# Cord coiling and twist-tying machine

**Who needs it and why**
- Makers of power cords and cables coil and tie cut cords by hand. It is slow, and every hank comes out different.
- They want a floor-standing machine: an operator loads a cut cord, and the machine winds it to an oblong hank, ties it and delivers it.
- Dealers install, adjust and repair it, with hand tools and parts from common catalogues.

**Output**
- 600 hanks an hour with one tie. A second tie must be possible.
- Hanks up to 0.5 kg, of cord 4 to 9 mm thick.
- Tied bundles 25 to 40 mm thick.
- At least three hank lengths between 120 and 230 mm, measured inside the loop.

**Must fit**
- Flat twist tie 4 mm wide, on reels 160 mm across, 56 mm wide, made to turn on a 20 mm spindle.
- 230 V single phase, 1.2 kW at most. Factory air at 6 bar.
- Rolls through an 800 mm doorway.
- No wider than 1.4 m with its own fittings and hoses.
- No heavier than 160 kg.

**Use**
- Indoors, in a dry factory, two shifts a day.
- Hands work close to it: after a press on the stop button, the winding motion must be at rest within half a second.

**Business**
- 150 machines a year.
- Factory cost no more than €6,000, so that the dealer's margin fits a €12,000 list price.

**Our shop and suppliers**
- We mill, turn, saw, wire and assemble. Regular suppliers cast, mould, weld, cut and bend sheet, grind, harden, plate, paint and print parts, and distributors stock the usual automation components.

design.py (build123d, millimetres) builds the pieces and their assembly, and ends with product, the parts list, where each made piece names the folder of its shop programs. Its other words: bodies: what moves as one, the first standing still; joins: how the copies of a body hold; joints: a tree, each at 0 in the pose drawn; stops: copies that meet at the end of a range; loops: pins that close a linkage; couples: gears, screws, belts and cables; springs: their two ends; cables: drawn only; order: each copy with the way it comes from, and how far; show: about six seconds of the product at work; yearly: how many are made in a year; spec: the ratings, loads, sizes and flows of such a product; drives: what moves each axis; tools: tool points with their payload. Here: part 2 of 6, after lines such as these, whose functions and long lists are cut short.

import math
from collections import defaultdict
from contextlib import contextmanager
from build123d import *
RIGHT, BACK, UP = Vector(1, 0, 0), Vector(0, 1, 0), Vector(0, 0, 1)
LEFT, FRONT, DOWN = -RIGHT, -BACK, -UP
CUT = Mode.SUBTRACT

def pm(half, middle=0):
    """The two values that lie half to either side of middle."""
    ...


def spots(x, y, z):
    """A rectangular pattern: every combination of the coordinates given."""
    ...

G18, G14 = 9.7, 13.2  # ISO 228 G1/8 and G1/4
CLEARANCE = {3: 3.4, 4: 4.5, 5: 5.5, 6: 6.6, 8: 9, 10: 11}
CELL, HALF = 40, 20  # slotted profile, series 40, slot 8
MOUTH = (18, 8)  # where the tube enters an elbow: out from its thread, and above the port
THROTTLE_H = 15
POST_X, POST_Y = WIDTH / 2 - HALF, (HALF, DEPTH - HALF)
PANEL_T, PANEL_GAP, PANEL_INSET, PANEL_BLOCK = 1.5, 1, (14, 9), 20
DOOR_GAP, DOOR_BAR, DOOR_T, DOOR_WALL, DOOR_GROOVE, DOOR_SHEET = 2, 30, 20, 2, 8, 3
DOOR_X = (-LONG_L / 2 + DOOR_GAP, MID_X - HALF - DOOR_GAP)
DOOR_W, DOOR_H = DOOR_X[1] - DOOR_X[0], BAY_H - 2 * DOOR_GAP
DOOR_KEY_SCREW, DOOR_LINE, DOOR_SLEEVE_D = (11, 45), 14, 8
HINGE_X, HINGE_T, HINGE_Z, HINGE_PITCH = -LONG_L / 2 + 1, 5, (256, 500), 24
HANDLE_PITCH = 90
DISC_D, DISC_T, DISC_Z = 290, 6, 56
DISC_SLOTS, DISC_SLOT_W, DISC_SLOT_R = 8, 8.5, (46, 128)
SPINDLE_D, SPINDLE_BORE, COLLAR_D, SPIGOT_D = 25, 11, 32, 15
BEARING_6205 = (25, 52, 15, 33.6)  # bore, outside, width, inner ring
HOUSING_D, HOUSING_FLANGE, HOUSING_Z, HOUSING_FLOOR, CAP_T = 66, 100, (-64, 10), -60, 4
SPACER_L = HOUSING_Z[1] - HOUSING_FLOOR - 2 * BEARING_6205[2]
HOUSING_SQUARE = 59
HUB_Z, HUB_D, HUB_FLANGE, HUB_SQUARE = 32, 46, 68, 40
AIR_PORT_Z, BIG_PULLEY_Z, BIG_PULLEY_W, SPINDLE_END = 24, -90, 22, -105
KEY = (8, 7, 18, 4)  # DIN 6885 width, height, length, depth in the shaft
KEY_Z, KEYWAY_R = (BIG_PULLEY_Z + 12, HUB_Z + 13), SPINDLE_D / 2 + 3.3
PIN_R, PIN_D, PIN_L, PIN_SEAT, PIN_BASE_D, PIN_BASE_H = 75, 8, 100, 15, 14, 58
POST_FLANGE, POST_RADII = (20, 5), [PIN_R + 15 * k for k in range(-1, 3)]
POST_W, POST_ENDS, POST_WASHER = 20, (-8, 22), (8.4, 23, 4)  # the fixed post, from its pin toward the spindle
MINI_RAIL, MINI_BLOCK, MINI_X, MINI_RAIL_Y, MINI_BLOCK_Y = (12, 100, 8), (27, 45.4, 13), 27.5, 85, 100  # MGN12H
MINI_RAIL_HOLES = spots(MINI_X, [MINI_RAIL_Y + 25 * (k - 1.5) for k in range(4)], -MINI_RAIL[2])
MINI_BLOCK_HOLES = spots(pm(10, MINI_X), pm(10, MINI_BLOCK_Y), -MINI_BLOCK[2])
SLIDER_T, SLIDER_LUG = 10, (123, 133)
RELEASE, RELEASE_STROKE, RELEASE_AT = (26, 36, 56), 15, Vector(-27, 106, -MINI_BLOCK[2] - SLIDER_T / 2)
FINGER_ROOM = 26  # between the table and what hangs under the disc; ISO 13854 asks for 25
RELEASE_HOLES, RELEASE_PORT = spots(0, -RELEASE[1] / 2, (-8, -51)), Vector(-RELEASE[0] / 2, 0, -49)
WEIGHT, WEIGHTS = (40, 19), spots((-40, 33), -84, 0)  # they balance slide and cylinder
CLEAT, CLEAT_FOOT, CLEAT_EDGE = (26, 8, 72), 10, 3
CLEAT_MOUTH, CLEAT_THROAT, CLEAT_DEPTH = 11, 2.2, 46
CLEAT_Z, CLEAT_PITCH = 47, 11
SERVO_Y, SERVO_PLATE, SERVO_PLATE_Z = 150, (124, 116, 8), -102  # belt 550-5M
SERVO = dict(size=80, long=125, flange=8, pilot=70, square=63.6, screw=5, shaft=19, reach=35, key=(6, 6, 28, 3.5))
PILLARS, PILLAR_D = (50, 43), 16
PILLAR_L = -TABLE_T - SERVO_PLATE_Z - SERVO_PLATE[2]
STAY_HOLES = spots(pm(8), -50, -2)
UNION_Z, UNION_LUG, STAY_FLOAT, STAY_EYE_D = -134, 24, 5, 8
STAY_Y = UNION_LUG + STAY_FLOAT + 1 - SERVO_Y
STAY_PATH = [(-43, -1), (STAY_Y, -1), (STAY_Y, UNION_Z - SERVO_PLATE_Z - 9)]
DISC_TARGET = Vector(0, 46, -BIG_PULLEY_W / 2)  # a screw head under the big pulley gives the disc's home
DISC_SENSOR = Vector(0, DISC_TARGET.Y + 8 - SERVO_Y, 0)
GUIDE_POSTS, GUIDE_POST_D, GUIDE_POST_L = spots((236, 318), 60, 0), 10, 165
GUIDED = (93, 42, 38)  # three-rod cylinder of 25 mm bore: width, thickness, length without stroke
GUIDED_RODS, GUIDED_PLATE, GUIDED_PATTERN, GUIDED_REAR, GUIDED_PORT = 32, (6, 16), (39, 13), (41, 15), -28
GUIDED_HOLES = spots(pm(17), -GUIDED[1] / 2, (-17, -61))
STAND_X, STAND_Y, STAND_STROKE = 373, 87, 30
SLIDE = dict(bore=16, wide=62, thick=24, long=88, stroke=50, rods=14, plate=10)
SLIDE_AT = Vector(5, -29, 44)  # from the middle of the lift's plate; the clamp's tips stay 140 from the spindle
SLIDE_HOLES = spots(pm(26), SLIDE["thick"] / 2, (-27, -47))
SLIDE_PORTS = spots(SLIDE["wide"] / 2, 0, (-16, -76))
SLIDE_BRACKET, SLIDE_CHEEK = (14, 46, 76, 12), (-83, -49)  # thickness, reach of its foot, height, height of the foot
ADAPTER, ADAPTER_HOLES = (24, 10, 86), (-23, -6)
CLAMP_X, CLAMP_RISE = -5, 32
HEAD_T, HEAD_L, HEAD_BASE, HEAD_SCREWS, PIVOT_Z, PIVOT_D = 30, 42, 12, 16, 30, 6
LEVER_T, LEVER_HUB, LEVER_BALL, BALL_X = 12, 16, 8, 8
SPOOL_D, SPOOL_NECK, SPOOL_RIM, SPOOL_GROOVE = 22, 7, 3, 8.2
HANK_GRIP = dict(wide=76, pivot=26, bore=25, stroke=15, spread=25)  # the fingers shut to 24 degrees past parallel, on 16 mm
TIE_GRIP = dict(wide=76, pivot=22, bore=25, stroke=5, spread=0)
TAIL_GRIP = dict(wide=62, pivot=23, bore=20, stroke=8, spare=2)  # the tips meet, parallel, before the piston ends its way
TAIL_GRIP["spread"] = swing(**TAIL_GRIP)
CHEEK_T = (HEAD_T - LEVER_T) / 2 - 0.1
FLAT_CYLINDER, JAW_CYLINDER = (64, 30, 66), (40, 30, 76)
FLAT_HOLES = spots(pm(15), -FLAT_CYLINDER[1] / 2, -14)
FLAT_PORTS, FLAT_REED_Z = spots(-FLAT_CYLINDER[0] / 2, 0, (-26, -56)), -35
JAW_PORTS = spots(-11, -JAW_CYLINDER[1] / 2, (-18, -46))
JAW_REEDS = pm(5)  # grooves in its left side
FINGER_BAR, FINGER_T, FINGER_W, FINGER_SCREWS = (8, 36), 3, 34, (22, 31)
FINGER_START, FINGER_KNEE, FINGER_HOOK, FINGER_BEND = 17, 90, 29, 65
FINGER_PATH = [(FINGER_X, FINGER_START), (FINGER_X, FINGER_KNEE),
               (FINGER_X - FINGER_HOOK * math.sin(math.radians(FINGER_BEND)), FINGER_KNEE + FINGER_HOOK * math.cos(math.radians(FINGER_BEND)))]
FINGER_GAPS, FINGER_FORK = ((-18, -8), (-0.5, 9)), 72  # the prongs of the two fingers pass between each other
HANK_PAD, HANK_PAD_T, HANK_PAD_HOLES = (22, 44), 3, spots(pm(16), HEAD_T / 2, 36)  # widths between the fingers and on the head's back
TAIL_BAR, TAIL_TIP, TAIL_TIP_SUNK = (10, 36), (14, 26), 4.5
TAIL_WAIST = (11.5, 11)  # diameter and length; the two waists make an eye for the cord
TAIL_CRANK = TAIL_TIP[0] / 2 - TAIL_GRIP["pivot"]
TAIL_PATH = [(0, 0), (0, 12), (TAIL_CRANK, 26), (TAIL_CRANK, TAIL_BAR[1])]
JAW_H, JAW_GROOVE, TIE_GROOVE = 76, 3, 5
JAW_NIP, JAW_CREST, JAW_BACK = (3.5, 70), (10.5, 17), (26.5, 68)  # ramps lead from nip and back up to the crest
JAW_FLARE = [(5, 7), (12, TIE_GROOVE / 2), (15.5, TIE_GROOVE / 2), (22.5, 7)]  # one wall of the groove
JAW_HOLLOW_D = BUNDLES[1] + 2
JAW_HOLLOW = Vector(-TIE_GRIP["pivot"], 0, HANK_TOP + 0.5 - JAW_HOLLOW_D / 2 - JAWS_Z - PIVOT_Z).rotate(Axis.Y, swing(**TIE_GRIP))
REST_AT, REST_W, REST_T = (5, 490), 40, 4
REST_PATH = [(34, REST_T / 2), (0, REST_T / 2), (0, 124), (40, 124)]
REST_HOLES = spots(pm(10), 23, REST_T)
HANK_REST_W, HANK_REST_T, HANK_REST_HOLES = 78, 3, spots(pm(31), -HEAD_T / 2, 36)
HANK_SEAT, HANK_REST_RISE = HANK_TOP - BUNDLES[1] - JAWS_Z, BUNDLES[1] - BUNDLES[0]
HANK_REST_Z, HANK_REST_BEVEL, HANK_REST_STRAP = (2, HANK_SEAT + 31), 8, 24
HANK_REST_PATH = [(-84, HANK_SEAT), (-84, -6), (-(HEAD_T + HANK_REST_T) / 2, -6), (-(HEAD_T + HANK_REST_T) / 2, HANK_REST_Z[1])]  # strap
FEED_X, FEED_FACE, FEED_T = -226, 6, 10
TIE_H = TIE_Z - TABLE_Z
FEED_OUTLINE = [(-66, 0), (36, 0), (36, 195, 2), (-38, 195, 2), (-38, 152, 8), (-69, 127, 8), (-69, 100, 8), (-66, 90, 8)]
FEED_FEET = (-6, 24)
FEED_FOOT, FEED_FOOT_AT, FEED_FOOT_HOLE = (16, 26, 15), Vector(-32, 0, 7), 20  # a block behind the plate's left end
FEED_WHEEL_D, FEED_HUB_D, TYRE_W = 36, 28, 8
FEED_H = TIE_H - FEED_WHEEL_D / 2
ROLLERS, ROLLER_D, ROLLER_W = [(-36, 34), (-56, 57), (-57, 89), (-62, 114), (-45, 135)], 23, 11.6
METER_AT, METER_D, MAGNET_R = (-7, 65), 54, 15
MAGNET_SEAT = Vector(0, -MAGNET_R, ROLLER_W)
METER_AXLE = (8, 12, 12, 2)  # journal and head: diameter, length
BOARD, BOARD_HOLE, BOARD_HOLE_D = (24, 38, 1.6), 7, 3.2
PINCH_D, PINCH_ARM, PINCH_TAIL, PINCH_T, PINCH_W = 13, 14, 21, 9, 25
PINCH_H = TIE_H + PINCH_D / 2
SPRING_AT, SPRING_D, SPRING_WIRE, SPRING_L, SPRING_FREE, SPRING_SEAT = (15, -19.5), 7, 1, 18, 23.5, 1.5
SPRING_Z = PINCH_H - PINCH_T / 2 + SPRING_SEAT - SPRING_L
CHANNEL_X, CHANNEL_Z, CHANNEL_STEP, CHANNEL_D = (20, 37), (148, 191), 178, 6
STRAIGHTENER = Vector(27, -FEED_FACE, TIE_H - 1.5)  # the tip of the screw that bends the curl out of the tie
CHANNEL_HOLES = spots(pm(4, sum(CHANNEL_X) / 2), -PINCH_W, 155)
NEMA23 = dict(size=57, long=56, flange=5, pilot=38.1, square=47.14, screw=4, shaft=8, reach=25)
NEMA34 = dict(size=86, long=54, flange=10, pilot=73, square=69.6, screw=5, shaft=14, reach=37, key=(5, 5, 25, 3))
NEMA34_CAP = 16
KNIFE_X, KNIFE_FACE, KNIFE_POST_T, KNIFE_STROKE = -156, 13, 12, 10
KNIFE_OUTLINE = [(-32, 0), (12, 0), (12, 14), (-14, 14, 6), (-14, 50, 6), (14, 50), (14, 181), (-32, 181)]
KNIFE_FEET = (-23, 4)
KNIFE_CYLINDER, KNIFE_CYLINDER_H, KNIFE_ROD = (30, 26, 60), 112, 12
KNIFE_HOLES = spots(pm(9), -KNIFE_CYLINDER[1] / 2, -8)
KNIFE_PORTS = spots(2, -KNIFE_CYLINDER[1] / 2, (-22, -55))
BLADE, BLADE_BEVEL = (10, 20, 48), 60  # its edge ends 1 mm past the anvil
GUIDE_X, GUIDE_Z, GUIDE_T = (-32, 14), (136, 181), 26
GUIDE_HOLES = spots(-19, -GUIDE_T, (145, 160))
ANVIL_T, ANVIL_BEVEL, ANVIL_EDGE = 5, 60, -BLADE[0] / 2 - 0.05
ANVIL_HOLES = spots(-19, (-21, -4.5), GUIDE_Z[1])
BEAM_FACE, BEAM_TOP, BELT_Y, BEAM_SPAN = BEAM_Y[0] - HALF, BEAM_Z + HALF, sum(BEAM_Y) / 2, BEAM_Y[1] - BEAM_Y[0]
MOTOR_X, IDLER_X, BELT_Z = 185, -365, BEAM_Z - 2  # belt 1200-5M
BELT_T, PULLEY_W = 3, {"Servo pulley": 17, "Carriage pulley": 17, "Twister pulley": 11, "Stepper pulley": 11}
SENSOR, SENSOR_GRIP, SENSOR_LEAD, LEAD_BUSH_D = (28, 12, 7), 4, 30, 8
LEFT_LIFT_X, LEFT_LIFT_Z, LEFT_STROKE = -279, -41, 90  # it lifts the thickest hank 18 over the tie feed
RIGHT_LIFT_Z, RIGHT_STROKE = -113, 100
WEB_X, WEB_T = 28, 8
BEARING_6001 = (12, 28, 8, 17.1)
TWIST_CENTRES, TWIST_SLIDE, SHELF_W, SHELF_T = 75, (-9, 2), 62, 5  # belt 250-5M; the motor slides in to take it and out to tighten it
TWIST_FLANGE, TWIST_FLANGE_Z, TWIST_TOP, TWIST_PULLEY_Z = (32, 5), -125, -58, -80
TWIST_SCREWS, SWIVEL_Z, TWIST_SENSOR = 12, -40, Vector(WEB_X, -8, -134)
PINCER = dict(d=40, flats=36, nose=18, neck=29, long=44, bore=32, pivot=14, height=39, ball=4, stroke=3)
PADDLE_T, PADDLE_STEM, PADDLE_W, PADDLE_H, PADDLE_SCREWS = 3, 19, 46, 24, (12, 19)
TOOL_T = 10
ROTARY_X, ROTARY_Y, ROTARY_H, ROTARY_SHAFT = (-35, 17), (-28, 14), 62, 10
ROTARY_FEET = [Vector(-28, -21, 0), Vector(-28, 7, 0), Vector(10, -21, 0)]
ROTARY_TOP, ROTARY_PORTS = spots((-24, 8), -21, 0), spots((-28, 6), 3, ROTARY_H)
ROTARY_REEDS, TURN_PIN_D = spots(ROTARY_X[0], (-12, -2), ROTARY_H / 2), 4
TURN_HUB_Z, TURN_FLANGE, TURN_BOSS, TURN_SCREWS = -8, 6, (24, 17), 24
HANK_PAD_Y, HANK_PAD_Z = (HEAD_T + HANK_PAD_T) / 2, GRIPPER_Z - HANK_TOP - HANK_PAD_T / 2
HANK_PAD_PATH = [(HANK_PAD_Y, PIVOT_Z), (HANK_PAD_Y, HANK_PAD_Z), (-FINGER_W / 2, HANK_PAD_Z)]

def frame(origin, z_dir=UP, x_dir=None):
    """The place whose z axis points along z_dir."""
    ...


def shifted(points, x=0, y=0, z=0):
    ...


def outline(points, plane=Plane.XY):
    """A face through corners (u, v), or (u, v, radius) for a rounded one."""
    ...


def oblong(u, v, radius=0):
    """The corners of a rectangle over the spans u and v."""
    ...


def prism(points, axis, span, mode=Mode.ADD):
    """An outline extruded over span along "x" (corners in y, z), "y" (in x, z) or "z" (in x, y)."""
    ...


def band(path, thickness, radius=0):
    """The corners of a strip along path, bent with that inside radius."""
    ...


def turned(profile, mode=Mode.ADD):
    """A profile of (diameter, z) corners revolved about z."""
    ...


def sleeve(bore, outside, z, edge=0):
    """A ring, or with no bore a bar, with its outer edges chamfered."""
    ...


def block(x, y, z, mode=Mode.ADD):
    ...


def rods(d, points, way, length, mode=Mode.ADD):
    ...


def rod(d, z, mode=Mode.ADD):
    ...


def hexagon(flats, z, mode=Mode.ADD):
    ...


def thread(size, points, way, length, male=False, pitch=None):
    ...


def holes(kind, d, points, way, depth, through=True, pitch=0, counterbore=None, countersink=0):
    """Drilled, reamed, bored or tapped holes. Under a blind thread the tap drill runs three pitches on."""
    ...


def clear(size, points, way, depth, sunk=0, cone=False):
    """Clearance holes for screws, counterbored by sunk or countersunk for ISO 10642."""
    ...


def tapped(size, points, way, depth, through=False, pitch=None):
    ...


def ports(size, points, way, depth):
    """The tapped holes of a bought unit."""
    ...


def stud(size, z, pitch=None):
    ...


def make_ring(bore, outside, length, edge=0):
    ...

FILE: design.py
def make_door_sleeve():
    """It keeps a screw from crushing the stile."""
    return make_ring(5.3, DOOR_SLEEVE_D, DOOR_T - DOOR_WALL)


def make_door_sheet():
    with BuildPart() as sheet:
        inset = DOOR_BAR - DOOR_GROOVE + 0.3
        prism(oblong(pm(DOOR_W / 2 - inset), pm(DOOR_H / 2 - inset), 2), "z", (0, DOOR_SHEET))
    return sheet.part


def make_corner_key():
    with BuildPart() as key:
        near, far, (line, along) = DOOR_WALL + 0.1, DOOR_BAR - DOOR_GROOVE - DOOR_WALL - 0.1, DOOR_KEY_SCREW
        prism([(near, near), (58, near), (58, far), (far, far), (far, 58), (near, 58)], "y", (DOOR_WALL + 0.2, DOOR_T - DOOR_WALL))
        ports(4, [Vector(line, DOOR_T - DOOR_WALL, along), Vector(along, DOOR_T - DOOR_WALL, line)], FRONT, 12)
    return key.part


def make_post_leaf():
    with BuildPart() as leaf:
        prism(oblong((-30, 0), pm(23), 2), "y", (0, HINGE_T))
        rod(9.6, pm(23))
        block(pm(5.2), pm(6), pm(8), CUT)
        rod(5, pm(8))
        clear(5, spots(-POST_X - HINGE_X, 0, pm(HINGE_PITCH / 2)), BACK, HINGE_T, cone=True)
    return leaf.part


def make_door_leaf():
    with BuildPart() as leaf:
        prism(oblong((5.2, 24), pm(23), 2), "y", (0, HINGE_T))
        block((0, 6), (0, HINGE_T), pm(7.9))
        rod(9.6, pm(7.9))
        rod(5.1, pm(8), CUT)
        clear(5, spots(DOOR_X[0] + DOOR_LINE - HINGE_X, 0, pm(HINGE_PITCH / 2)), BACK, HINGE_T, cone=True)
    return leaf.part


def make_handle():
    with BuildPart() as handle:
        end = HANDLE_PITCH / 2
        with BuildLine() as bow:
            FilletPolyline((0, 0, -end), (0, -28, -end), (0, -28, end), (0, 0, end), radius=10)
        with BuildSketch(Plane.XZ), Locations((0, -end)):
            Circle(5)
        sweep(path=bow.line)
        ports(5, spots(0, 0, pm(end)), FRONT, 12)
    return handle.part


def make_strike_plate():
    with BuildPart() as plate:  # under the handle's screws
        prism(oblong(pm(10), pm(HANDLE_PITCH / 2 + 10), 2), "y", (0, PANEL_T))
        clear(5, spots(0, 0, pm(HANDLE_PITCH / 2)), BACK, PANEL_T)
    return plate.part


def make_magnet_catch():
    with BuildPart() as catch:
        block((-46, 10), (0, 3), pm(22))
        block((-46, -HALF - 4), (DOOR_T + PANEL_T - CELL, 0), pm(22))
        clear(5, spots(0, 3, pm(12)), FRONT, 3)
    return catch.part


# ======== Bought drives

def square(motor, z, x=0, y=0):
    """The four screws of a motor's flange."""
    return spots(pm(motor["square"] / 2, x), pm(motor["square"] / 2, y), z)


def corner_reliefs(motor, z):
    """Room along a motor's corners for its screws and their key."""
    room = motor["screw"] + 0.5
    for p in square(motor, 0):
        prism(oblong(pm(2 * room, p.X + math.copysign(room, p.X)), pm(2 * room, p.Y + math.copysign(room, p.Y)), room), "z", z, CUT)


def motor_case(motor):
    """The flange face lies on z = 0 and the socket points to +x."""
    with BuildPart() as case:
        size, long = motor["size"], motor["long"]
        prism(oblong(pm(size / 2), pm(size / 2), 4), "z", (-long, 0))
        corner_reliefs(motor, (-long, -motor["flange"]))
        rod(motor["pilot"], (0, 2))
        rod(motor["shaft"] + 0.1, (4 - long, 2), CUT)
        rod(size / 2 + 1, (9.9 - long, -9.9), CUT)
        block((size / 2, size / 2 + 6), pm(8), (3 - long, 15 - long))
        clear(motor["screw"], square(motor, 0), DOWN, motor["flange"])
    return case.part


def key_seat(shaft, reach, key, **_):
    """The middle of the floor of a motor's DIN 6885 keyway."""
    return Vector(shaft / 2 - key[3], 0, reach - 2 - key[2] / 2)


def motor_rotor(size, long, shaft, reach, key=None, **_):
    with BuildPart() as rotor:
        rod(shaft, (5 - long, reach))
        rod(size / 2, (10 - long, -10))
        if key:
            with BuildSketch(Plane(key_seat(shaft, reach, key), UP, RIGHT)):
                SlotOverall(key[2], key[0])
            extrude(amount=key[3], mode=CUT)
        else:
            block((shaft / 2 - 0.5, shaft), pm(shaft), (4, reach), CUT)
    return rotor.part


def motor_seat(motor, centre, way, thickness):
    """Pilot bore and tapped holes for a motor's flange."""
    place = frame(centre, way, RIGHT)
    rods(motor["pilot"] + 0.4, [centre], way, thickness, CUT)
    tapped(motor["screw"], [(place * Pos(p)).position for p in square(motor, 0)], way, thickness, True)


def make_servo_case():
    return motor_case(SERVO)


def make_servo_rotor():
    return motor_rotor(**SERVO)


def make_carriage_motor():
    return motor_case(NEMA34)


def make_carriage_rotor():
    return motor_rotor(**NEMA34)


def make_carriage_motor_cap():
    with BuildPart() as cap:
        span = (-NEMA34["long"] - NEMA34_CAP, -NEMA34["long"])
        prism(oblong(pm(NEMA34["size"] / 2), pm(NEMA34["size"] / 2), 4), "z", span)
        corner_reliefs(NEMA34, span)
        rods(8, spots(pm(23), pm(23), span[0]), UP, 4, CUT)
    return cap.part


def make_stepper_case():
    return motor_case(NEMA23)


def make_stepper_rotor():
    return motor_rotor(**NEMA23)


def pulley_d(teeth):
    """Tip diameter of an HTD 5M pulley."""
    return round(teeth * 5 / math.pi - 1.05, 1)


def pulley(teeth, wide, bore, hub=0, key=None, target=None):
    """An HTD 5M pulley, its teeth centred on z = 0; a hub stands on +z with its set screw on +x."""
    with BuildPart() as wheel:
        d = pulley_d(teeth)
        with BuildSketch():
            Circle(d / 2)
            with PolarLocations(d / 2 - 0.5, teeth, 180 / teeth):
                Circle(1.5, mode=CUT)
        extrude(amount=wide / 2, both=True)
        rods(d + 6, spots(0, 0, (-wide / 2 - 1, wide / 2)), UP, 1)
        if hub:
            rod(hub, (wide / 2 + 1, wide / 2 + 9))
            ports(4, spots(hub / 2, 0, wide / 2 + 5), LEFT, (hub - bore) / 2 + 1)
        rod(bore, pm(wide + 9), CUT)
        if key:
            block((0, bore / 2 + key[1] - key[3] + 0.3), pm(key[0] / 2), pm(wide + 9), CUT)  # DIN 6885
        if target is not None:
            ports(6, [target], UP, 14)
    return wheel.part


def make_spindle_pulley():
    return pulley(72, BIG_PULLEY_W - 2, SPINDLE_D, key=KEY, target=DISC_TARGET)


def make_servo_pulley():
    return pulley(24, PULLEY_W["Servo pulley"], SERVO["shaft"], 36, SERVO["key"])


def make_carriage_pulley():
    return pulley(20, PULLEY_W["Carriage pulley"], NEMA34["shaft"], 30, NEMA34["key"])


def make_idler_pulley():
    return pulley(20, PULLEY_W["Carriage pulley"], 16.1)


def make_idler_core():
    with BuildPart() as core:
        top = BEAM_TOP - BELT_Z
        turned([(8.2, -12), (20, -12), (20, -9.6), (16, -9.6), (16, 9.6), (20, 9.6), (20, top), (8.2, top)])
    return core.part


def make_twister_pulley():
    return pulley(20, PULLEY_W["Twister pulley"], BEARING_6001[0], 24)


def make_stepper_pulley():
    return pulley(20, PULLEY_W["Stepper pulley"], NEMA23["shaft"], 20)


def belt(teeth, centres, wide):
    """A closed belt round pulleys at the origin and at centres along x."""
    with BuildPart() as loop:
        for extra, mode in ((BELT_T, Mode.ADD), (0, CUT)):
            a, b = (pulley_d(t) / 2 + extra for t in teeth)
            sine = (a - b) / centres
            cosine = math.sqrt(1 - sine ** 2)
            with BuildSketch():
                with BuildLine():
                    first = ThreePointArc((a * sine, a * cosine), (-a, 0), (a * sine, -a * cosine))
                    second = ThreePointArc((centres + b * sine, -b * cosine), (centres + b, 0), (centres + b * sine, b * cosine))
                    Line(first @ 1, second @ 0)
                    Line(second @ 1, first @ 0)
                make_face()
            extrude(amount=wide / 2, both=True, mode=mode)
    return loop.part


def make_spindle_belt():
    return belt((72, 24), SERVO_Y, 15)


def make_carriage_belt():
    return belt((20, 20), MOTOR_X - IDLER_X, 15)


def make_twister_belt():
    return belt((20, 20), TWIST_CENTRES, 9)


def guided_ports(stroke):
    return spots(GUIDED_PORT, -GUIDED[1] / 2, (-11, 11 - GUIDED[2] - stroke))


def guided_body(stroke):
    """A three-rod cylinder of 25 mm bore; the rods leave the face z = 0."""
    with BuildPart() as body:
        wide, thick, long = GUIDED[0], GUIDED[1], GUIDED[2] + stroke
        prism(oblong(pm(wide / 2), pm(thick / 2), 2), "z", (-long, 0))
        for x, deep in ((-39, 2), (-6, 4), (6, 4), (39, 2)):
            block(pm(2, x), (-thick / 2, deep - thick / 2), (-long, 0), CUT)
        rod(25, (10 - long, -16), CUT)
        rod(12.1, (-16, 0), CUT)
        rods(16.1, spots(pm(GUIDED_RODS), 0, 0), DOWN, long, CUT)
        clear(5, GUIDED_HOLES, BACK, thick, sunk=5)
        ports(G18, guided_ports(stroke), BACK, 8)
        side_plugs = spots(-wide / 2, -11, (-10, -10 - stroke))
        rods(G18, side_plugs, RIGHT, 1, CUT)
        rods(5, side_plugs, RIGHT, 4, CUT)
        ports(6, spots(pm(GUIDED_REAR[0]), pm(GUIDED_REAR[1]), -long), UP, 15)
    return body.part


def guided_slide(stroke):
    """Piston, rods and end plate, drawn in."""
    with BuildPart() as slide:
        long, (gap, face) = GUIDED[2] + stroke, GUIDED_PLATE
        prism(oblong(pm(GUIDED[0] / 2 - 1), pm(GUIDED[1] / 2 - 2), 2), "z", GUIDED_PLATE)
        rods(16, spots(pm(GUIDED_RODS), 0, gap), DOWN, long + gap - 2)
        rods(21, spots(pm(GUIDED_RODS), 0, gap), DOWN, gap - 1)
        rod(12, (10 - long, gap))
        rod(24.9, (10 - long, 22 - long))
        ports(6, spots(pm(GUIDED_PATTERN[0]), pm(GUIDED_PATTERN[1]), face), DOWN, face - gap)
    return slide.part


def make_left_lift_body():
    return guided_body(LEFT_STROKE)


def make_left_lift_rods():
    return guided_slide(LEFT_STROKE)


def make_right_lift_body():
    return guided_body(RIGHT_STROKE)


def make_right_lift_rods():
    return guided_slide(RIGHT_STROKE)


def make_guide_lift_body():
    return guided_body(STAND_STROKE)


def make_guide_lift_rods():
    return guided_slide(STAND_STROKE)


def twin_body(size):
    prism(oblong(pm(size["wide"] / 2), pm(size["thick"] / 2), 1.5), "z", (-size["long"], 0))
    rods(size["bore"], spots(pm(size["rods"]), 0, -16), DOWN, size["stroke"] + 10, CUT)
    rods(size["bore"] / 2 + 1.1, spots(pm(size["rods"]), 0, 0), DOWN, 16, CUT)
    rods(size["bore"] + 5, spots(pm(size["rods"]), 0, -size["long"]), UP, 3, CUT)


def twin_slide(size):
    prism(oblong(pm(size["wide"] / 2 - 1), pm(size["thick"] / 2 - 1), 1.5), "z", (2, 2 + size["plate"]))
    rods(size["bore"] / 2 + 1, spots(pm(size["rods"]), 0, 2), DOWN, size["stroke"] + 18)
    rods(size["bore"] - 0.1, spots(pm(size["rods"]), 0, -16 - size["stroke"]), DOWN, 10)


def make_guide_slide_body():
    with BuildPart() as body:
        twin_body(SLIDE)
        block(pm(2), pm(4, SLIDE["thick"] / 2), (-SLIDE["long"], 0), CUT)
        clear(4, SLIDE_HOLES, FRONT, SLIDE["thick"])
        ports(5, SLIDE_PORTS, LEFT, 6)
    return body.part


def make_guide_slide_rods():
    with BuildPart() as slide:
        twin_slide(SLIDE)
        ports(4, spots(ADAPTER_HOLES, 0, 2 + SLIDE["plate"]), DOWN, 8)
    return slide.part


def barrel(size, bore, stroke, front=20):
    """The body of a short cylinder whose rod leaves the face z = 0."""
    wide, thick, long = size
    prism(oblong(pm(wide / 2), pm(thick / 2), 2), "z", (-long, 0))
    rod(bore, (-front - 10 - stroke, -front), CUT)
    rod(8.1, (-front, 0), CUT)


def make_release_cylinder():
    with BuildPart() as body:
        barrel(RELEASE, 20, RELEASE_STROKE)
        block(pm(RELEASE[0]), (DISC_Z + RELEASE_AT.Z - FINGER_ROOM, RELEASE[1]), (-RELEASE[2], 0), CUT)
        ports(4, RELEASE_HOLES, BACK, 9)
        ports(5, [RELEASE_PORT], RIGHT, 5)
    return body.part


def tapped_piston(end, bore=20):
    """A piston, run out, whose rod has an M4 thread at end."""
    with BuildPart() as piston:
        turned([(0, -30), (bore - 0.1, -30), (bore - 0.1, -20), (8, -20), (8, end), (0, end)])
        ports(4, spots(0, 0, end), DOWN, 10)
    return piston.part


def make_release_piston():
    return tapped_piston(SLIDER_LUG[0] - RELEASE_AT.Y)


def spool_z(grip):
    """Where the spool sits on the rod while the levers are open."""
    return PIVOT_Z + grip["stroke"] / 2 - SPOOL_GROOVE / 2 - SPOOL_RIM


def make_flat_cylinder(bore, stroke, spare=0, **_):
    with BuildPart() as body:
        wide, thick, long = FLAT_CYLINDER
        barrel(FLAT_CYLINDER, bore, stroke + spare)
        block(pm(4, wide / 2), pm(2), (-long, 0), CUT)
        for groove in spots(pm(21), pm(thick / 2), 0):
            block(pm(1, groove.X), pm(2, groove.Y), (-long, 0), CUT)
        clear(4, FLAT_HOLES, BACK, thick, sunk=4)
        ports(4, spots(pm(HEAD_SCREWS), 0, 0), DOWN, 10)
        ports(4, spots(pm(TURN_SCREWS), pm(8), -long), UP, 8)
        ports(5, FLAT_PORTS, RIGHT, 5)
    return body.part


def make_grip_piston(grip):
    return tapped_piston(spool_z(grip), grip["bore"])


def make_jaw_cylinder():
    with BuildPart() as body:
        wide, thick, long = JAW_CYLINDER
        barrel(JAW_CYLINDER, TIE_GRIP["bore"], TIE_GRIP["stroke"])
        block((7, 11), pm(4, -thick / 2), (-long, 0), CUT)
        for y in JAW_REEDS:
            block(pm(4, -wide / 2), pm(2, y), (-long, 0), CUT)
        ports(4, spots(pm(HEAD_SCREWS), 0, 0), DOWN, 10)
        ports(5, spots(pm(HEAD_SCREWS - 2), 0, -long), UP, 13)
        ports(5, JAW_PORTS, BACK, 5)
    return body.part


def make_knife_cylinder():
    with BuildPart() as body:
        barrel(KNIFE_CYLINDER, 20, KNIFE_STROKE, 28)
        block(pm(4, KNIFE_CYLINDER[0] / 2), pm(2), (-KNIFE_CYLINDER[2], -14), CUT)
        clear(4, KNIFE_HOLES, BACK, KNIFE_CYLINDER[1], sunk=4)
        ports(5, KNIFE_PORTS, BACK, 5)
    return body.part


def make_knife_piston():
    with BuildPart() as piston:
        turned([(0, -48), (19.9, -48), (19.9, -38), (8, -38), (8, KNIFE_ROD), (0, KNIFE_ROD)])
        stud(5, (KNIFE_ROD, KNIFE_ROD + 8))
    return piston.part


def make_rotary_case():
    with BuildPart() as case:
        prism(oblong(ROTARY_X, ROTARY_Y, 2), "z", (0, ROTARY_H))
        rod(ROTARY_SHAFT + 0.1, (0, 50), CUT)
        rod(22, (11.9, 42.1), CUT)
        for groove in ROTARY_REEDS:
            block(pm(4, groove.X), pm(2, groove.Y), (0, ROTARY_H), CUT)
        lid_screws = spots((ROTARY_X[0] + 5, ROTARY_X[1] - 5), ROTARY_Y[0], (5, ROTARY_H - 5))
        rods(6, lid_screws, BACK, 3, CUT)
        rods(5.2, shifted(lid_screws, y=0.3), BACK, 2.7)
        rods(2.5, lid_screws, BACK, 2, CUT)
        ports(4, ROTARY_FEET, UP, 12)
        ports(4, shifted(ROTARY_TOP, z=ROTARY_H), DOWN, 11)
        ports(5, ROTARY_PORTS, DOWN, 5)
    return case.part


def make_rotary_shaft():
    with BuildPart() as shaft:
        rod(ROTARY_SHAFT, (-17, 49))
        rod(21, (12, 42))
        rods(TURN_PIN_D, spots(ROTARY_SHAFT / 2, 0, -TOOL_T / 2), LEFT, ROTARY_SHAFT, CUT)
    return shaft.part


def make_pincer_body():
    with BuildPart() as body:
        d, nose, neck, long, bore, room = *(PINCER[size] for size in ("d", "nose", "neck", "long", "bore")), 16 + PINCER["stroke"]
        rod(d, (0, long))
        for side in pm(1):
            block(pm(d), (side * PINCER["flats"] / 2, side * d), (0, long), CUT)  # the twister's home sensor finds these flats
            block(pm(d), (side * nose / 2, side * d), (neck, long), CUT)
        block(pm(d), pm(4.1), (neck + 2, long), CUT)
        rod(3, (0, 5), CUT)  # its port
        turned([(0, 8), (bore, 8), (bore, room), (6.1, room), (6.1, neck + 2), (10.4, neck + 2), (10.4, long), (0, long)], CUT)
        rods(3, spots(pm(PINCER["pivot"]), -nose / 2, PINCER["height"]), BACK, nose)
        ports(3, spots(pm(TWIST_SCREWS), 0, 0), UP, 7)
    return body.part


def make_pincer_piston():
    with BuildPart() as piston:
        low, high = pm(2.05, PINCER["height"] - PINCER["stroke"] / 2)
        rod(PINCER["bore"] - 0.1, (8, 16))
        turned([(0, 16), (6, 16), (6, low - 2), (10, low - 2), (10, low), (3, low), (3, high), (10, high), (10, high + 2), (0, high + 2)])
    return piston.part


def make_pincer_lever():
    with BuildPart() as lever:
        ball = ball_at(PINCER["pivot"] - PINCER["ball"], -PINCER["stroke"])
        rods(8, spots(0, -4, 0), BACK, 8)
        rods(4, [ball + FRONT * 4], BACK, 8)
        prism(band([(0, 0), (ball.X, ball.Z)], 2.6), "y", pm(4))
        block(pm(3), pm(4), (0, PADDLE_SCREWS[1] + 5))
        rods(3.05, spots(0, -4, 0), BACK, 8, CUT)
        ports(3, spots(3, 0, PADDLE_SCREWS), LEFT, 6)
    return lever.part


# ======== Air fittings and sensors

def make_elbow(tube=6, needle=False):
    """A push-in elbow, its mouth toward +x."""
    with BuildPart() as fitting:
        stud(5, (-3.5, 0))
        hexagon(8, (0, 2))
        sleeve(0, 9, (2, 14), 1)
        rods(tube + 4, spots(2, 0, MOUTH[1]), RIGHT, MOUTH[0] - 2)
        rods(tube, spots(MOUTH[0], 0, MOUTH[1]), LEFT, 1, CUT)
        if needle:
            turned([(0, 14), (3, 14), (3, 21), (6, 21), (6, 25), (0, 25)])
    return fitting.part


def make_flow_control():
    with BuildPart() as fitting:
        stud(G18, (-6, 0))
        sleeve(0, 13, (0, 15), 1)
        turned([(0, 15), (4, 15), (4, 19), (8, 19), (8, 24), (0, 24)])
        rods(10, spots(2, 0, MOUTH[1]), RIGHT, MOUTH[0] - 2)
        rods(6, spots(MOUTH[0], 0, MOUTH[1]), LEFT, 1, CUT)
    return fitting.part


def make_clamp_regulator():
    """An elbow whose knob sets the pressure that reaches the cord clamp; on its way back the air passes freely."""
    with BuildPart() as fitting:
        stud(5, (-3.5, 0))
        hexagon(8, (0, 2))
        sleeve(0, 12, (2, 22), 1)
        turned([(0, 22), (8, 22), (8, 24), (12, 24), (12, 32), (0, 32)])
        rods(10, spots(2, 0, MOUTH[1]), RIGHT, MOUTH[0] - 2)
        rods(6, spots(MOUTH[0], 0, MOUTH[1]), LEFT, 1, CUT)
    return fitting.part


def make_union_rotor():
    with BuildPart() as rotor:
        stud(G14, (0, 9))
        hexagon(17, (-10, 0))
        turned([(0, -10), (10, -10), (10, -16), (16, -16), (16, -22), (0, -22)])
        rod(4, (-22, 9), CUT)
    return rotor.part


def make_union_case():
    with BuildPart() as case:
        middle = UNION_Z - SPINDLE_END
        turned([(10.1, -11), (30, -11), (30, -44), (0, -44), (0, -22.1), (16.1, -22.1), (16.1, -15.9), (10.1, -15.9)])
        block(pm(7), (12, UNION_LUG), pm(7, middle))
        ports(5, spots(0, UNION_LUG, middle), FRONT, 11)
        ports(5, spots(0, 0, -44), UP, 5)
        rod(4, (-44, -22), CUT)
    return case.part


def make_swivel_rotor():
    with BuildPart() as rotor:
        stud(5, (-4, 0))
        hexagon(10, (0, 7))
        turned([(0, 7), (6, 7), (6, 11), (10, 11), (10, 15), (0, 15)])
    return rotor.part


def make_swivel_case():
    with BuildPart() as case:
        middle = SWIVEL_Z - TWIST_TOP
        turned([(6.1, 8), (16, 8), (16, 29), (0, 29), (0, 15.1), (10.1, 15.1), (10.1, 10.9), (6.1, 10.9)])
        block((6, WEB_X), pm(4), pm(4, middle))
        rods(10, spots(0, -4, 23), FRONT, 14)
        ports(4, spots(WEB_X, 0, middle), LEFT, 11)
    return case.part


def make_reed_switch():
    with BuildPart() as switch:
        block(pm(2), (0, 4), pm(14))
    return switch.part


def make_proximity_switch():
    """It senses through its top, 8 mm along x; the lead leaves the other end."""
    with BuildPart() as switch:
        long, wide, high = SENSOR
        prism(oblong(pm(long / 2), pm(wide / 2), 1), "z", (0, high))
        clear(3, spots(0, 0, high), DOWN, high, sunk=high - SENSOR_GRIP)
    return switch.part


def make_turn_throttle():
    """A straight push-in fitting with a needle that meters the air out."""
    with BuildPart() as fitting:
        stud(5, (-3.5, 0))
        turned([(0, 0), (10, 0), (10, THROTTLE_H), (4, THROTTLE_H), (4, THROTTLE_H - 1), (0, THROTTLE_H - 1)])
        rods(6, spots(0, 0, 6), BACK, 8)
    return fitting.part


def make_exhaust_silencer():
    """It hangs under the floor on a bulkhead fitting for 8 mm tube, and catches the oil."""
    with BuildPart() as silencer:
        sleeve(0, 36, (-70, -6), 2)
        hexagon(22, (-6, 0))
        stud(16, (0, 12), pitch=1.5)
        rod(8, (11, 12), CUT)
    return silencer.part


# ======== Winding unit

def make_spindle():
    with BuildPart() as spindle:
        d, top, neck = SPINDLE_D, DISC_Z + DISC_T - 1, BIG_PULLEY_Z + 1
        turned([(0, SPINDLE_END), (d - 2, SPINDLE_END), (d, SPINDLE_END + 1), (d, neck - 3), (d - 2.4, neck - 3), (d - 2.4, neck), (d - 1, neck), (d, neck + 0.5),
                (d, HOUSING_Z[1]), (COLLAR_D, HOUSING_Z[1]), (COLLAR_D, HUB_Z), (d, HUB_Z), (d, DISC_Z - 1), (d - 1, DISC_Z - 0.5), (SPIGOT_D, DISC_Z - 0.5),
                (SPIGOT_D, top - 0.5), (SPIGOT_D - 1, top), (0, top)])
        thread(d, spots(0, 0, SPINDLE_END), UP, neck - 3 - SPINDLE_END, True, 1.5)
        with BuildSketch(Plane.YZ.offset(d / 2 - KEY[3])), Locations(*[(0, z) for z in KEY_Z]):
            SlotOverall(KEY[2], KEY[0], rotation=90)
        extrude(amount=KEY[3], mode=CUT)
        holes("drill", SPINDLE_BORE, spots(0, 0, SPINDLE_END), UP, AIR_PORT_Z + 2 - SPINDLE_END, through=False)  # air for the release cylinder
        tapped(10, spots(0, 0, top), DOWN, 19)
        tapped(G14, spots(0, 0, SPINDLE_END), UP, 12)
        holes("drill", 10, spots(-COLLAR_D / 2, 0, AIR_PORT_Z), RIGHT, 1, through=False)
        tapped(5, spots(1 - COLLAR_D / 2, 0, AIR_PORT_Z), RIGHT, 11, True)
    return spindle.part


def make_spindle_housing():
    with BuildPart() as housing:
        (low, top), seat = HOUSING_Z, BEARING_6205[1]
        turned([(seat - 7, low), (HOUSING_D - 2, low), (HOUSING_D, low + 1), (HOUSING_D, 0), (HOUSING_FLANGE, 0), (HOUSING_FLANGE, top - 0.5),
                (HOUSING_FLANGE - 1, top), (seat + 1, top), (seat, top - 0.5), (seat, HOUSING_FLOOR), (seat - 7, HOUSING_FLOOR)])
        clear(6, spots(pm(HOUSING_SQUARE / 2), pm(HOUSING_SQUARE / 2), top), DOWN, top)
    return housing.part


def make_bearing_cap():
    with BuildPart() as cap:
        sleeve(BEARING_6205[1] - 7, HOUSING_FLANGE, (0, CAP_T))
        clear(6, spots(pm(HOUSING_SQUARE / 2), pm(HOUSING_SQUARE / 2), CAP_T), DOWN, CAP_T)
    return cap.part


def make_outer_spacer():
    return make_ring(BEARING_6205[1] - 7, BEARING_6205[1] - 0.2, SPACER_L, 0.5)


def make_inner_spacer():
    return make_ring(SPINDLE_D + 0.2, COLLAR_D, SPACER_L, 0.5)


def make_pulley_spacer():
    return make_ring(SPINDLE_D + 0.2, COLLAR_D, HOUSING_FLOOR - BIG_PULLEY_Z - BIG_PULLEY_W, 0.5)


def make_disc_hub():
    with BuildPart() as hub:
        high, bore = DISC_Z - HUB_Z, SPINDLE_D + 0.03
        turned([(bore + 1, 0), (HUB_D - 1, 0), (HUB_D, 0.5), (HUB_D, high - 10), (HUB_FLANGE, high - 10), (HUB_FLANGE, high - 0.5), (HUB_FLANGE - 1, high), (bore, high), (bore, 0.5)])
        block((0, KEYWAY_R), pm(KEY[0] / 2), (0, high), CUT)  # DIN 6885
        tapped(5, spots(pm(HUB_SQUARE / 2), pm(HUB_SQUARE / 2), high), DOWN, 10, True)
    return hub.part


def make_winding_disc():
    with BuildPart() as disc:
        with BuildSketch():
            Circle(DISC_D / 2)
            Circle(SPIGOT_D / 2 + 0.15, mode=CUT)
            with PolarLocations(sum(DISC_SLOT_R) / 2, DISC_SLOTS):
                SlotCenterToCenter(DISC_SLOT_R[1] - DISC_SLOT_R[0], DISC_SLOT_W, mode=CUT)
            inner = POST_RADII[0] - RELEASE_STROKE
            with Locations((0, (inner + DISC_SLOT_R[1]) / 2)):
                SlotCenterToCenter(DISC_SLOT_R[1] - inner, PIN_BASE_D + 1, rotation=90, mode=CUT)  # the sliding post's slot is wider
        extrude(amount=DISC_T)
        clear(5, spots(pm(HUB_SQUARE / 2), pm(HUB_SQUARE / 2), DISC_T) + shifted(WEIGHTS, z=DISC_T), DOWN, DISC_T, cone=True)
        clear(4, [Vector(RELEASE_AT.X, RELEASE_AT.Y + p.Z, DISC_T) for p in RELEASE_HOLES], DOWN, DISC_T, cone=True)
        tapped(3, shifted(MINI_RAIL_HOLES, z=MINI_RAIL[2] + DISC_T), DOWN, DISC_T, True)
    return disc.part


def mini_rail_outline(play=0):
    half, high = MINI_RAIL[0] / 2 + play, MINI_RAIL[2] + play
    side = [(half, 0), (half, -4.5), (half - 1.2, -5.7), (half, -6.9), (half, -high)]
    return [(MINI_X + x, z) for x, z in side] + [(MINI_X - x, z) for x, z in side[::-1]]


def make_post_rail():
    with BuildPart() as rail:
        prism(mini_rail_outline(), "y", pm(MINI_RAIL[1] / 2, MINI_RAIL_Y))
        clear(3, MINI_RAIL_HOLES, UP, MINI_RAIL[2], sunk=4.5)
    return rail.part


def make_post_block():
    with BuildPart() as runner:
        wide, long, high = MINI_BLOCK
        block(pm(wide / 2, MINI_X), pm(long / 2, MINI_BLOCK_Y), (-high, -3))
        prism(mini_rail_outline(0.05), "y", pm(long, MINI_BLOCK_Y), CUT)
        ports(3, MINI_BLOCK_HOLES, UP, 3.5)
    return runner.part


def make_post_slider():
    with BuildPart() as slider:
        (near, far), edge, front, low = SLIDER_LUG, MINI_X + MINI_BLOCK[0] / 2 + 2, POST_RADII[0] - POST_FLANGE[0] / 2, -MINI_BLOCK[2] - SLIDER_T
        prism([(-10, front, 3), (edge, front, 3), (edge, far, 8), (RELEASE_AT.X - 8, far, 2), (RELEASE_AT.X - 8, near, 2), (-10, near, 6.5)], "z", (low, low + SLIDER_T))
        clear(3, shifted(MINI_BLOCK_HOLES, z=-SLIDER_T), UP, SLIDER_T, sunk=3)
        clear(8, spots(0, POST_RADII, low), UP, SLIDER_T)
        clear(4, spots(RELEASE_AT.X, far, RELEASE_AT.Z), FRONT, far - near)
    return slider.part


def make_balance_weight():
    with BuildPart() as weight:
        sleeve(0, WEIGHT[0], (0, WEIGHT[1]), 1)
        tapped(5, spots(0, 0, WEIGHT[1]), DOWN, WEIGHT[1], True)
    return weight.part


def make_fixed_post():
    """It bridges its slot on a long foot, and carries the cleat on the side toward the spindle."""
    with BuildPart() as post:
        prism(oblong(pm(POST_W / 2), POST_ENDS, 1), "z", (0, PIN_BASE_H))
        holes("ream", PIN_D - 0.02, spots(0, 0, PIN_BASE_H), DOWN, PIN_SEAT, through=False)
        tapped(8, spots(0, sum(POST_ENDS) / 2, 0), UP, 17)
        tapped(4, spots(pm(CLEAT_PITCH / 2), POST_ENDS[1], CLEAT_Z), FRONT, 10)
    return post.part


def make_sliding_post():
    """It stands with its flange on the slider, and reaches up through the disc."""
    with BuildPart() as post:
        (flange, thick), foot = POST_FLANGE, -DISC_T - MINI_BLOCK[2]
        turned([(0, foot), (flange - 1, foot), (flange, foot + 0.5), (flange, foot + thick), (PIN_BASE_D + 2, foot + thick), (PIN_BASE_D, foot + thick + 1),
                (PIN_BASE_D, PIN_BASE_H - 0.5), (PIN_BASE_D - 1, PIN_BASE_H), (0, PIN_BASE_H)])
        tapped(8, spots(0, 0, foot), UP, 17)
        holes("ream", PIN_D - 0.02, spots(0, 0, PIN_BASE_H), DOWN, PIN_SEAT, through=False)
    return post.part


def make_cord_cleat():
    """The cord's first end, 3.5 to 10 mm thick, jams in the taper and lifts out with the hank. The turns pass outside the rounded prongs."""
    with BuildPart() as cleat:
        wide, thick, high = CLEAT
        top = high - CLEAT_FOOT
        block(pm(wide / 2), (0, thick), pm(CLEAT_FOOT))
        prism(oblong(pm(wide / 2), (0, thick), CLEAT_EDGE), "z", (CLEAT_FOOT, top))
        side = [(wide / 2, -CLEAT_FOOT, 2), (wide / 2, top, 2), (CLEAT_MOUTH / 2, top, 2), (CLEAT_THROAT / 2, top - CLEAT_DEPTH, CLEAT_THROAT / 2)]
        prism(side + [(-x, *rest) for x, *rest in side[::-1]], "y", (0, thick), Mode.INTERSECT)
        clear(4, spots(pm(CLEAT_PITCH / 2), thick, 0), FRONT, thick)
    return cleat.part


def make_servo_plate():
    with BuildPart() as plate:
        wide, long, thick = SERVO_PLATE
        with BuildSketch():
            RectangleRounded(wide, long, 5)
            with GridLocations(2 * PILLARS[0], 2 * PILLARS[1], 2, 2):
                SlotCenterToCenter(6, CLEARANCE[6], rotation=90, mode=CUT)  # for the belt's tension
        extrude(amount=thick)
        motor_seat(SERVO, Vector(0, 0, thick), DOWN, thick)
        tapped(4, shifted(STAY_HOLES, z=2 + thick), DOWN, thick, True)
    return plate.part


def pillar(d, length, top=0, bottom=0):
    """A round bar with tapped ends."""
    with BuildPart() as bar:
        sleeve(0, d, (0, length), 1)
        for size, z, way in ((top, length, DOWN), (bottom, 0, UP)):
            if size:
                tapped(size, spots(0, 0, z), way, 15)
    return bar.part


def make_servo_pillar():
    return pillar(PILLAR_D, PILLAR_L, 6, 6)

def make_union_stay():
    """Its eye floats on a shoulder screw in the union, so it only keeps the case from turning, wherever the belt is set."""
    with BuildPart() as stay:
        prism(band(STAY_PATH, 2, 2), "x", pm(15))
        clear(4, STAY_HOLES, UP, 2)
        holes("drill", STAY_EYE_D, spots(0, STAY_Y - 1, UNION_Z - SERVO_PLATE_Z), BACK, 2)
        tapped(3, [DISC_SENSOR], DOWN, 2, True)
    return stay.part


# ======== Cord guide

def make_guide_post():
    return pillar(GUIDE_POST_D, GUIDE_POST_L, bottom=6)


def make_slide_bracket():
    with BuildPart() as bracket:
        (thick, reach, high, foot), (front, rear) = SLIDE_BRACKET, SLIDE_CHEEK
        face = SLIDE_AT.X - SLIDE["thick"] / 2
        prism([(front, 0), (reach, 0), (reach, foot), (rear, foot, 4.5), (rear, high, 3), (front, high, 3)], "x", (face - thick, face))
        clear(6, spots(-GUIDED_PATTERN[1], pm(GUIDED_PATTERN[0]), 0), UP, foot)
        tapped(4, [Vector(face, SLIDE_AT.Y + p.Z, SLIDE_AT.Z + p.X) for p in SLIDE_HOLES], LEFT, thick, True)
    return bracket.part


def make_clamp_adapter():
    with BuildPart() as plate:
        wide, thick, high = ADAPTER
        prism(oblong(pm(wide / 2), (-30, high - 30), 2), "y", (0, thick))
        clear(4, spots(0, thick, ADAPTER_HOLES), FRONT, thick)
        tapped(4, spots(CLAMP_X, thick, [CLAMP_RISE + p.X for p in FLAT_HOLES]), FRONT, thick, True)
    return plate.part


# ======== Lever grippers

def lever_head(grip, cheek_holes=()):
    with BuildPart() as head:
        block(pm(grip["wide"] / 2), pm(HEAD_T / 2), (0, HEAD_L))
        block(pm(grip["wide"]), pm(HEAD_T / 2 - CHEEK_T), (HEAD_BASE, HEAD_L), CUT)
        holes("drill", SPOOL_D + 1, spots(0, 0, HEAD_L), DOWN, HEAD_L)
        clear(4, spots(pm(HEAD_SCREWS), 0, 0), UP, HEAD_BASE)
        holes("ream", PIVOT_D - 0.02, spots(pm(grip["pivot"]), -HEAD_T / 2, PIVOT_Z), BACK, HEAD_T)
        if cheek_holes:
            tapped(4, cheek_holes, FRONT if cheek_holes[0].Y > 0 else BACK, CHEEK_T, True)
    return head.part


def make_wide_head():
    return lever_head(HANK_GRIP, HANK_PAD_HOLES)


def make_jaw_head():
    return lever_head(TIE_GRIP, HANK_REST_HOLES)


def make_narrow_head():
    return lever_head(TAIL_GRIP)


def make_spool():
    with BuildPart() as spool:
        low, high, top = SPOOL_RIM, SPOOL_RIM + SPOOL_GROOVE, 2 * SPOOL_RIM + SPOOL_GROOVE
        turned([(0, 0), (SPOOL_D - 1, 0), (SPOOL_D, 0.5), (SPOOL_D, low), (SPOOL_NECK, low), (SPOOL_NECK, high), (SPOOL_D, high), (SPOOL_D, top - 0.5), (SPOOL_D - 1, top), (0, top)])
        clear(4, spots(0, 0, top), DOWN, top)
    return spool.part


def ball_at(arm, stroke, spread=0):
    """The middle of a lever's round end, which lies level with the pivot at half stroke."""
    return Vector(-arm, 0, 0).rotate(Axis.Y, math.degrees(math.asin(stroke / 2 / arm)) - spread)


def bell_crank(grip, blade):
    """A lever about the origin: its round end runs in the spool, and blade is the outline of its working arm."""
    ball, side = ball_at(grip["pivot"] - BALL_X, grip["stroke"], grip["spread"]), pm(LEVER_T / 2)
    arms = [outline(blade), outline(band([(0, 0), (ball.X, ball.Z)], 5.5))]
    with BuildSketch() as shape:
        Circle(LEVER_HUB / 2)
        with Locations((ball.X, ball.Z)):
            Circle(LEVER_BALL / 2)
        add(arms)
        fillet([v for v in shape.vertices() if v.Y < LEVER_HUB / 2 + 0.1], 2.2)
    extrude(Plane.XZ * shape.sketch, LEVER_T / 2, both=True)
    holes("ream", PIVOT_D + 0.05, spots(0, side[0], 0), BACK, LEVER_T)


def make_finger_lever():
    with BuildPart() as lever:
        wide, long = FINGER_BAR
        bell_crank(HANK_GRIP, oblong(pm(wide / 2), (0, long), 1))
        tapped(4, spots(wide / 2, 0, FINGER_SCREWS), LEFT, wide, True)
    return lever.part


def make_finger():
    with BuildPart() as finger:
        prism(band(FINGER_PATH, FINGER_T, 4), "y", pm(FINGER_W / 2))
        for gap in FINGER_GAPS:
            block(pm(FINGER_KNEE), gap, (FINGER_FORK, 2 * FINGER_KNEE), CUT)
        clear(4, spots(FINGER_BAR[0] / 2, 0, FINGER_SCREWS), RIGHT, FINGER_T)
    return finger.part


def make_hank_pad():
    """The fingers wedge the hank up against it, and it presses the hank down into the jaws."""
    with BuildPart() as pad:
        narrow, wide = HANK_PAD
        prism(band(HANK_PAD_PATH, HANK_PAD_T, HANK_PAD_T), "x", pm(narrow / 2))
        prism(oblong(pm(wide / 2), (PIVOT_Z, HEAD_L), 2), "y", pm(HANK_PAD_T / 2, HANK_PAD_Y))
        clear(4, HANK_PAD_HOLES, BACK, HANK_PAD_T)
    return pad.part


def make_tail_lever():
    with BuildPart() as lever:
        wide, long = TAIL_BAR
        bell_crank(TAIL_GRIP, band(TAIL_PATH, wide, 2.5))
        tapped(4, spots(TAIL_CRANK, 0, long), DOWN, 10)
    return lever.part


def make_tail_tip():
    with BuildPart() as tip:
        (d, long), (waist, flat) = TAIL_TIP, TAIL_WAIST
        half = [(0, 0), (d - 2, 0), (d, 1), (d, (long - flat - d + waist) / 2), (waist, (long - flat) / 2)]
        turned(half + [(size, long - z) for size, z in half[::-1]])
        clear(4, spots(0, 0, long), DOWN, long, sunk=TAIL_TIP_SUNK)
    return tip.part


def make_tie_jaw():
    """It folds one end of the tie round the hank. Ramps and a flared groove catch the tie from either side; shut, the two hollows make one circle."""
    with BuildPart() as jaw:
        bell_crank(TIE_GRIP, [(-4, 0), (6, 0), (JAW_BACK[0], 30, 20), (*JAW_BACK, 3), (JAW_CREST[1], JAW_H, 2), (JAW_CREST[0], JAW_H, 2), (*JAW_NIP, 1), (-4, 50)])
        rods(JAW_HOLLOW_D, [JAW_HOLLOW + FRONT * LEVER_T / 2], BACK, LEVER_T, CUT)
        prism(JAW_FLARE + [(x, -y) for x, y in JAW_FLARE[::-1]], "z", (JAW_H - JAW_GROOVE, JAW_H), CUT)
    return jaw.part


def make_hank_rest():
    """A saddle before the jaws, with a lip for the hank's long end. It is set on its slots so that the hank's top lies in the crown of the shut jaws."""
    with BuildPart() as rest:
        (low, top), gap, faces = HANK_REST_Z, JAW_HOLLOW_D / 2, pm(HANK_REST_T / 2, HANK_REST_PATH[-1][0])
        prism(band([*HANK_REST_PATH[:-1], (HANK_REST_PATH[-1][0], low)], HANK_REST_T, HANK_REST_T), "x", pm(HANK_REST_STRAP / 2))
        side = [(HANK_REST_W / 2, low, 2), (HANK_REST_W / 2, top, 3), (gap, top, 8), (gap, HANK_SEAT + HANK_REST_BEVEL, 3), (gap - HANK_REST_BEVEL, HANK_SEAT, 3)]
        prism(side + [(-x, *more) for x, *more in side[::-1]], "y", faces)
        with BuildSketch(Plane.XZ.offset(-faces[1])), Locations(*[(p.X, p.Z - HANK_REST_RISE / 2) for p in HANK_REST_HOLES]):
            SlotOverall(HANK_REST_RISE + 4, CLEARANCE[4], rotation=90)
        extrude(amount=HANK_REST_T, mode=CUT)
    return rest.part


def make_cord_rest():
    with BuildPart() as rest:
        prism(band(REST_PATH, REST_T, REST_T), "x", pm(REST_W / 2))
        clear(5, REST_HOLES, DOWN, REST_T)
    return rest.part


# ======== Tie feed and knife

def make_feed_plate():
    with BuildPart() as plate:
        prism(FEED_OUTLINE, "y", (0, FEED_T))
        motor_seat(NEMA23, Vector(0, 0, FEED_H), BACK, FEED_T)
        tapped(5, [Vector(x, 0, z) for x, z in ROLLERS], BACK, FEED_T, True)
        tapped(3, [Vector(METER_AT[0], 0, METER_AT[1]), Vector(PINCH_ARM, 0, PINCH_H), *shifted(CHANNEL_HOLES, y=PINCH_W)], BACK, FEED_T, True)
        tapped(5, spots(FEED_FEET, FEED_T / 2, 0), UP, 12)
        clear(4, [FEED_FOOT_AT], BACK, FEED_T)
    return plate.part


def make_feed_foot():
    with BuildPart() as foot:
        wide, long, high = FEED_FOOT
        block(pm(wide / 2), (0, long), (0, high))
        tapped(4, spots(0, 0, FEED_FOOT_AT.Z), BACK, 12)
        clear(5, spots(0, FEED_FOOT_HOLE, high), DOWN, high)
    return foot.part


def grooved_wheel(d, bore):
    """A wheel with a shallow groove for 4 mm tie."""
    low, high = pm(TIE_GROOVE / 2, ROLLER_W / 2)
    turned([(0, 0), (d - 1, 0), (d, 0.5), (d, low), (d - 3, low), (d - 3, high), (d, high), (d, ROLLER_W - 0.5), (d - 1, ROLLER_W), (0, ROLLER_W)])
    holes("ream", bore, spots(0, 0, ROLLER_W), DOWN, ROLLER_W)


def make_tie_roller():
    with BuildPart() as roller:
        grooved_wheel(ROLLER_D, 6.1)
    return roller.part


def make_meter_wheel():
    with BuildPart() as wheel:
        grooved_wheel(METER_D, METER_AXLE[0])
        holes("drill", 10, [MAGNET_SEAT], DOWN, 3, through=False)
        tapped(3, [MAGNET_SEAT], DOWN, ROLLER_W, True)
    return wheel.part


def make_magnet():
    with BuildPart() as magnet:
        rod(9.9, (-3, 0))
        clear(3, spots(0, 0, 0), DOWN, 3, cone=True)
    return magnet.part


def make_meter_axle():
    with BuildPart() as axle:
        d, long, head, thick = METER_AXLE
        turned([(0, 0), (d - 0.7, 0), (d - 0.1, 0.3), (d - 0.1, long), (head, long), (head, long + thick), (0, long + thick)])
        clear(3, spots(0, 0, 0), UP, long + thick)
    return axle.part


def make_sensor_board():
    with BuildPart() as board:
        wide, long, thick = BOARD
        block(pm(wide / 2), (BOARD_HOLE - long, BOARD_HOLE), (0, thick))
        rod(BOARD_HOLE_D, (0, thick), CUT)
    return board.part


def make_feed_hub():
    with BuildPart() as hub:
        end = TYRE_W / 2 + 6
        turned([(0, -TYRE_W / 2), (FEED_HUB_D - 1, -TYRE_W / 2), (FEED_HUB_D, 0.5 - TYRE_W / 2), (FEED_HUB_D, TYRE_W / 2), (20, TYRE_W / 2), (20, end - 0.5), (19, end), (0, end)])
        holes("ream", NEMA23["shaft"], spots(0, 0, end), DOWN, end + TYRE_W / 2)
        tapped(3, spots(10, 0, end - 3), LEFT, 7, True)
    return hub.part


def make_pinch_lever():
    with BuildPart() as lever:
        nose, near, far = -PINCH_ARM - 5, -FEED_FACE + 2.6, -FEED_FACE - 2.6
        prism([(nose, -0.1), (5, -0.1), (5, -14, 2.2), (PINCH_TAIL, -14), (PINCH_TAIL, 0.1 - PINCH_W), (-5, 0.1 - PINCH_W), (-5, -14, 2.2), (nose, -14),
               (nose, far), (-5, far, 2.2), (-5, near, 2.2), (nose, near)], "z", pm(PINCH_T / 2))
        holes("ream", 4.05, spots(0, 0.1 - PINCH_W, 0), BACK, PINCH_W - 0.1)
        holes("ream", 3.98, spots(-PINCH_ARM, -14, 0), BACK, 14)
        holes("drill", SPRING_D + 0.8, spots(*SPRING_AT, -PINCH_T / 2), UP, SPRING_SEAT, through=False)
    return lever.part


def make_pinch_spring():
    return make_ring(SPRING_D - 2 * SPRING_WIRE, SPRING_D, SPRING_L)


def make_tie_channel():
    with BuildPart() as channel:
        low, high = CHANNEL_Z
        block(CHANNEL_X, (-PINCH_W, 0), (low, CHANNEL_STEP))
        block(CHANNEL_X, (-2 * FEED_FACE, 0), (low, high))
        holes("drill", CHANNEL_D, spots(CHANNEL_X[0], -FEED_FACE, TIE_H), RIGHT, CHANNEL_X[1] - CHANNEL_X[0], countersink=8)
        tapped(5, spots(STRAIGHTENER.X, STRAIGHTENER.Y, high), DOWN, high - TIE_H - 1.5, True)
        holes("drill", SPRING_D + 0.8, spots(PINCH_ARM + SPRING_AT[0], SPRING_AT[1], CHANNEL_STEP), DOWN, CHANNEL_STEP - SPRING_Z, through=False)
        clear(3, CHANNEL_HOLES, BACK, PINCH_W)
    return channel.part


def make_knife_post():
    with BuildPart() as post:
        prism(KNIFE_OUTLINE, "y", (0, KNIFE_POST_T))
        tapped(4, shifted(KNIFE_HOLES, y=KNIFE_FACE, z=KNIFE_CYLINDER_H), BACK, KNIFE_POST_T, True)
        tapped(5, shifted(GUIDE_HOLES, y=GUIDE_T), BACK, KNIFE_POST_T, True)
        tapped(5, spots(KNIFE_FEET[0], KNIFE_POST_T / 2, 0), UP, 12)
        tapped(5, spots(KNIFE_FEET[1], KNIFE_POST_T / 2, 0), UP, KNIFE_OUTLINE[2][1], True)
    return post.part


def make_knife_guide():
    with BuildPart() as guide:
        block(GUIDE_X, (-GUIDE_T, 0), GUIDE_Z)
        block(pm(BLADE[0] / 2 + 0.05), (-BLADE[1] - 0.2, 0), GUIDE_Z, CUT)
        block(GUIDE_X, pm(TIE_GROOVE / 2, -KNIFE_FACE), (TIE_H - 1, GUIDE_Z[1]), CUT)
        block((0, GUIDE_X[1]), pm(TIE_GROOVE / 2, -KNIFE_FACE), (TIE_H - 2.5, GUIDE_Z[1]), CUT)  # deeper past the blade, so that the tie's end can't stub
        clear(5, GUIDE_HOLES, BACK, GUIDE_T, sunk=5.5)
        tapped(3, ANVIL_HOLES, DOWN, 8)
    return guide.part


def make_blade():
    """It lies on its shearing face, z = 0, with the edge at the +x end."""
    with BuildPart() as blade:
        thick, wide, long = BLADE
        prism([(0, 0), (long, 0), (long - thick / math.tan(math.radians(BLADE_BEVEL)), thick), (0, thick)], "y", (0, wide))
        tapped(5, spots(0, KNIFE_FACE - 0.1, thick / 2), RIGHT, 10)
    return blade.part


def make_anvil():
    with BuildPart() as anvil:
        prism([(GUIDE_X[0], 0), (ANVIL_EDGE, 0), (ANVIL_EDGE - ANVIL_T / math.tan(math.radians(ANVIL_BEVEL)), ANVIL_T), (GUIDE_X[0], ANVIL_T)], "y", (-GUIDE_T, 0))
        clear(3, shifted(ANVIL_HOLES, z=ANVIL_T - GUIDE_Z[1]), DOWN, ANVIL_T)
    return anvil.part
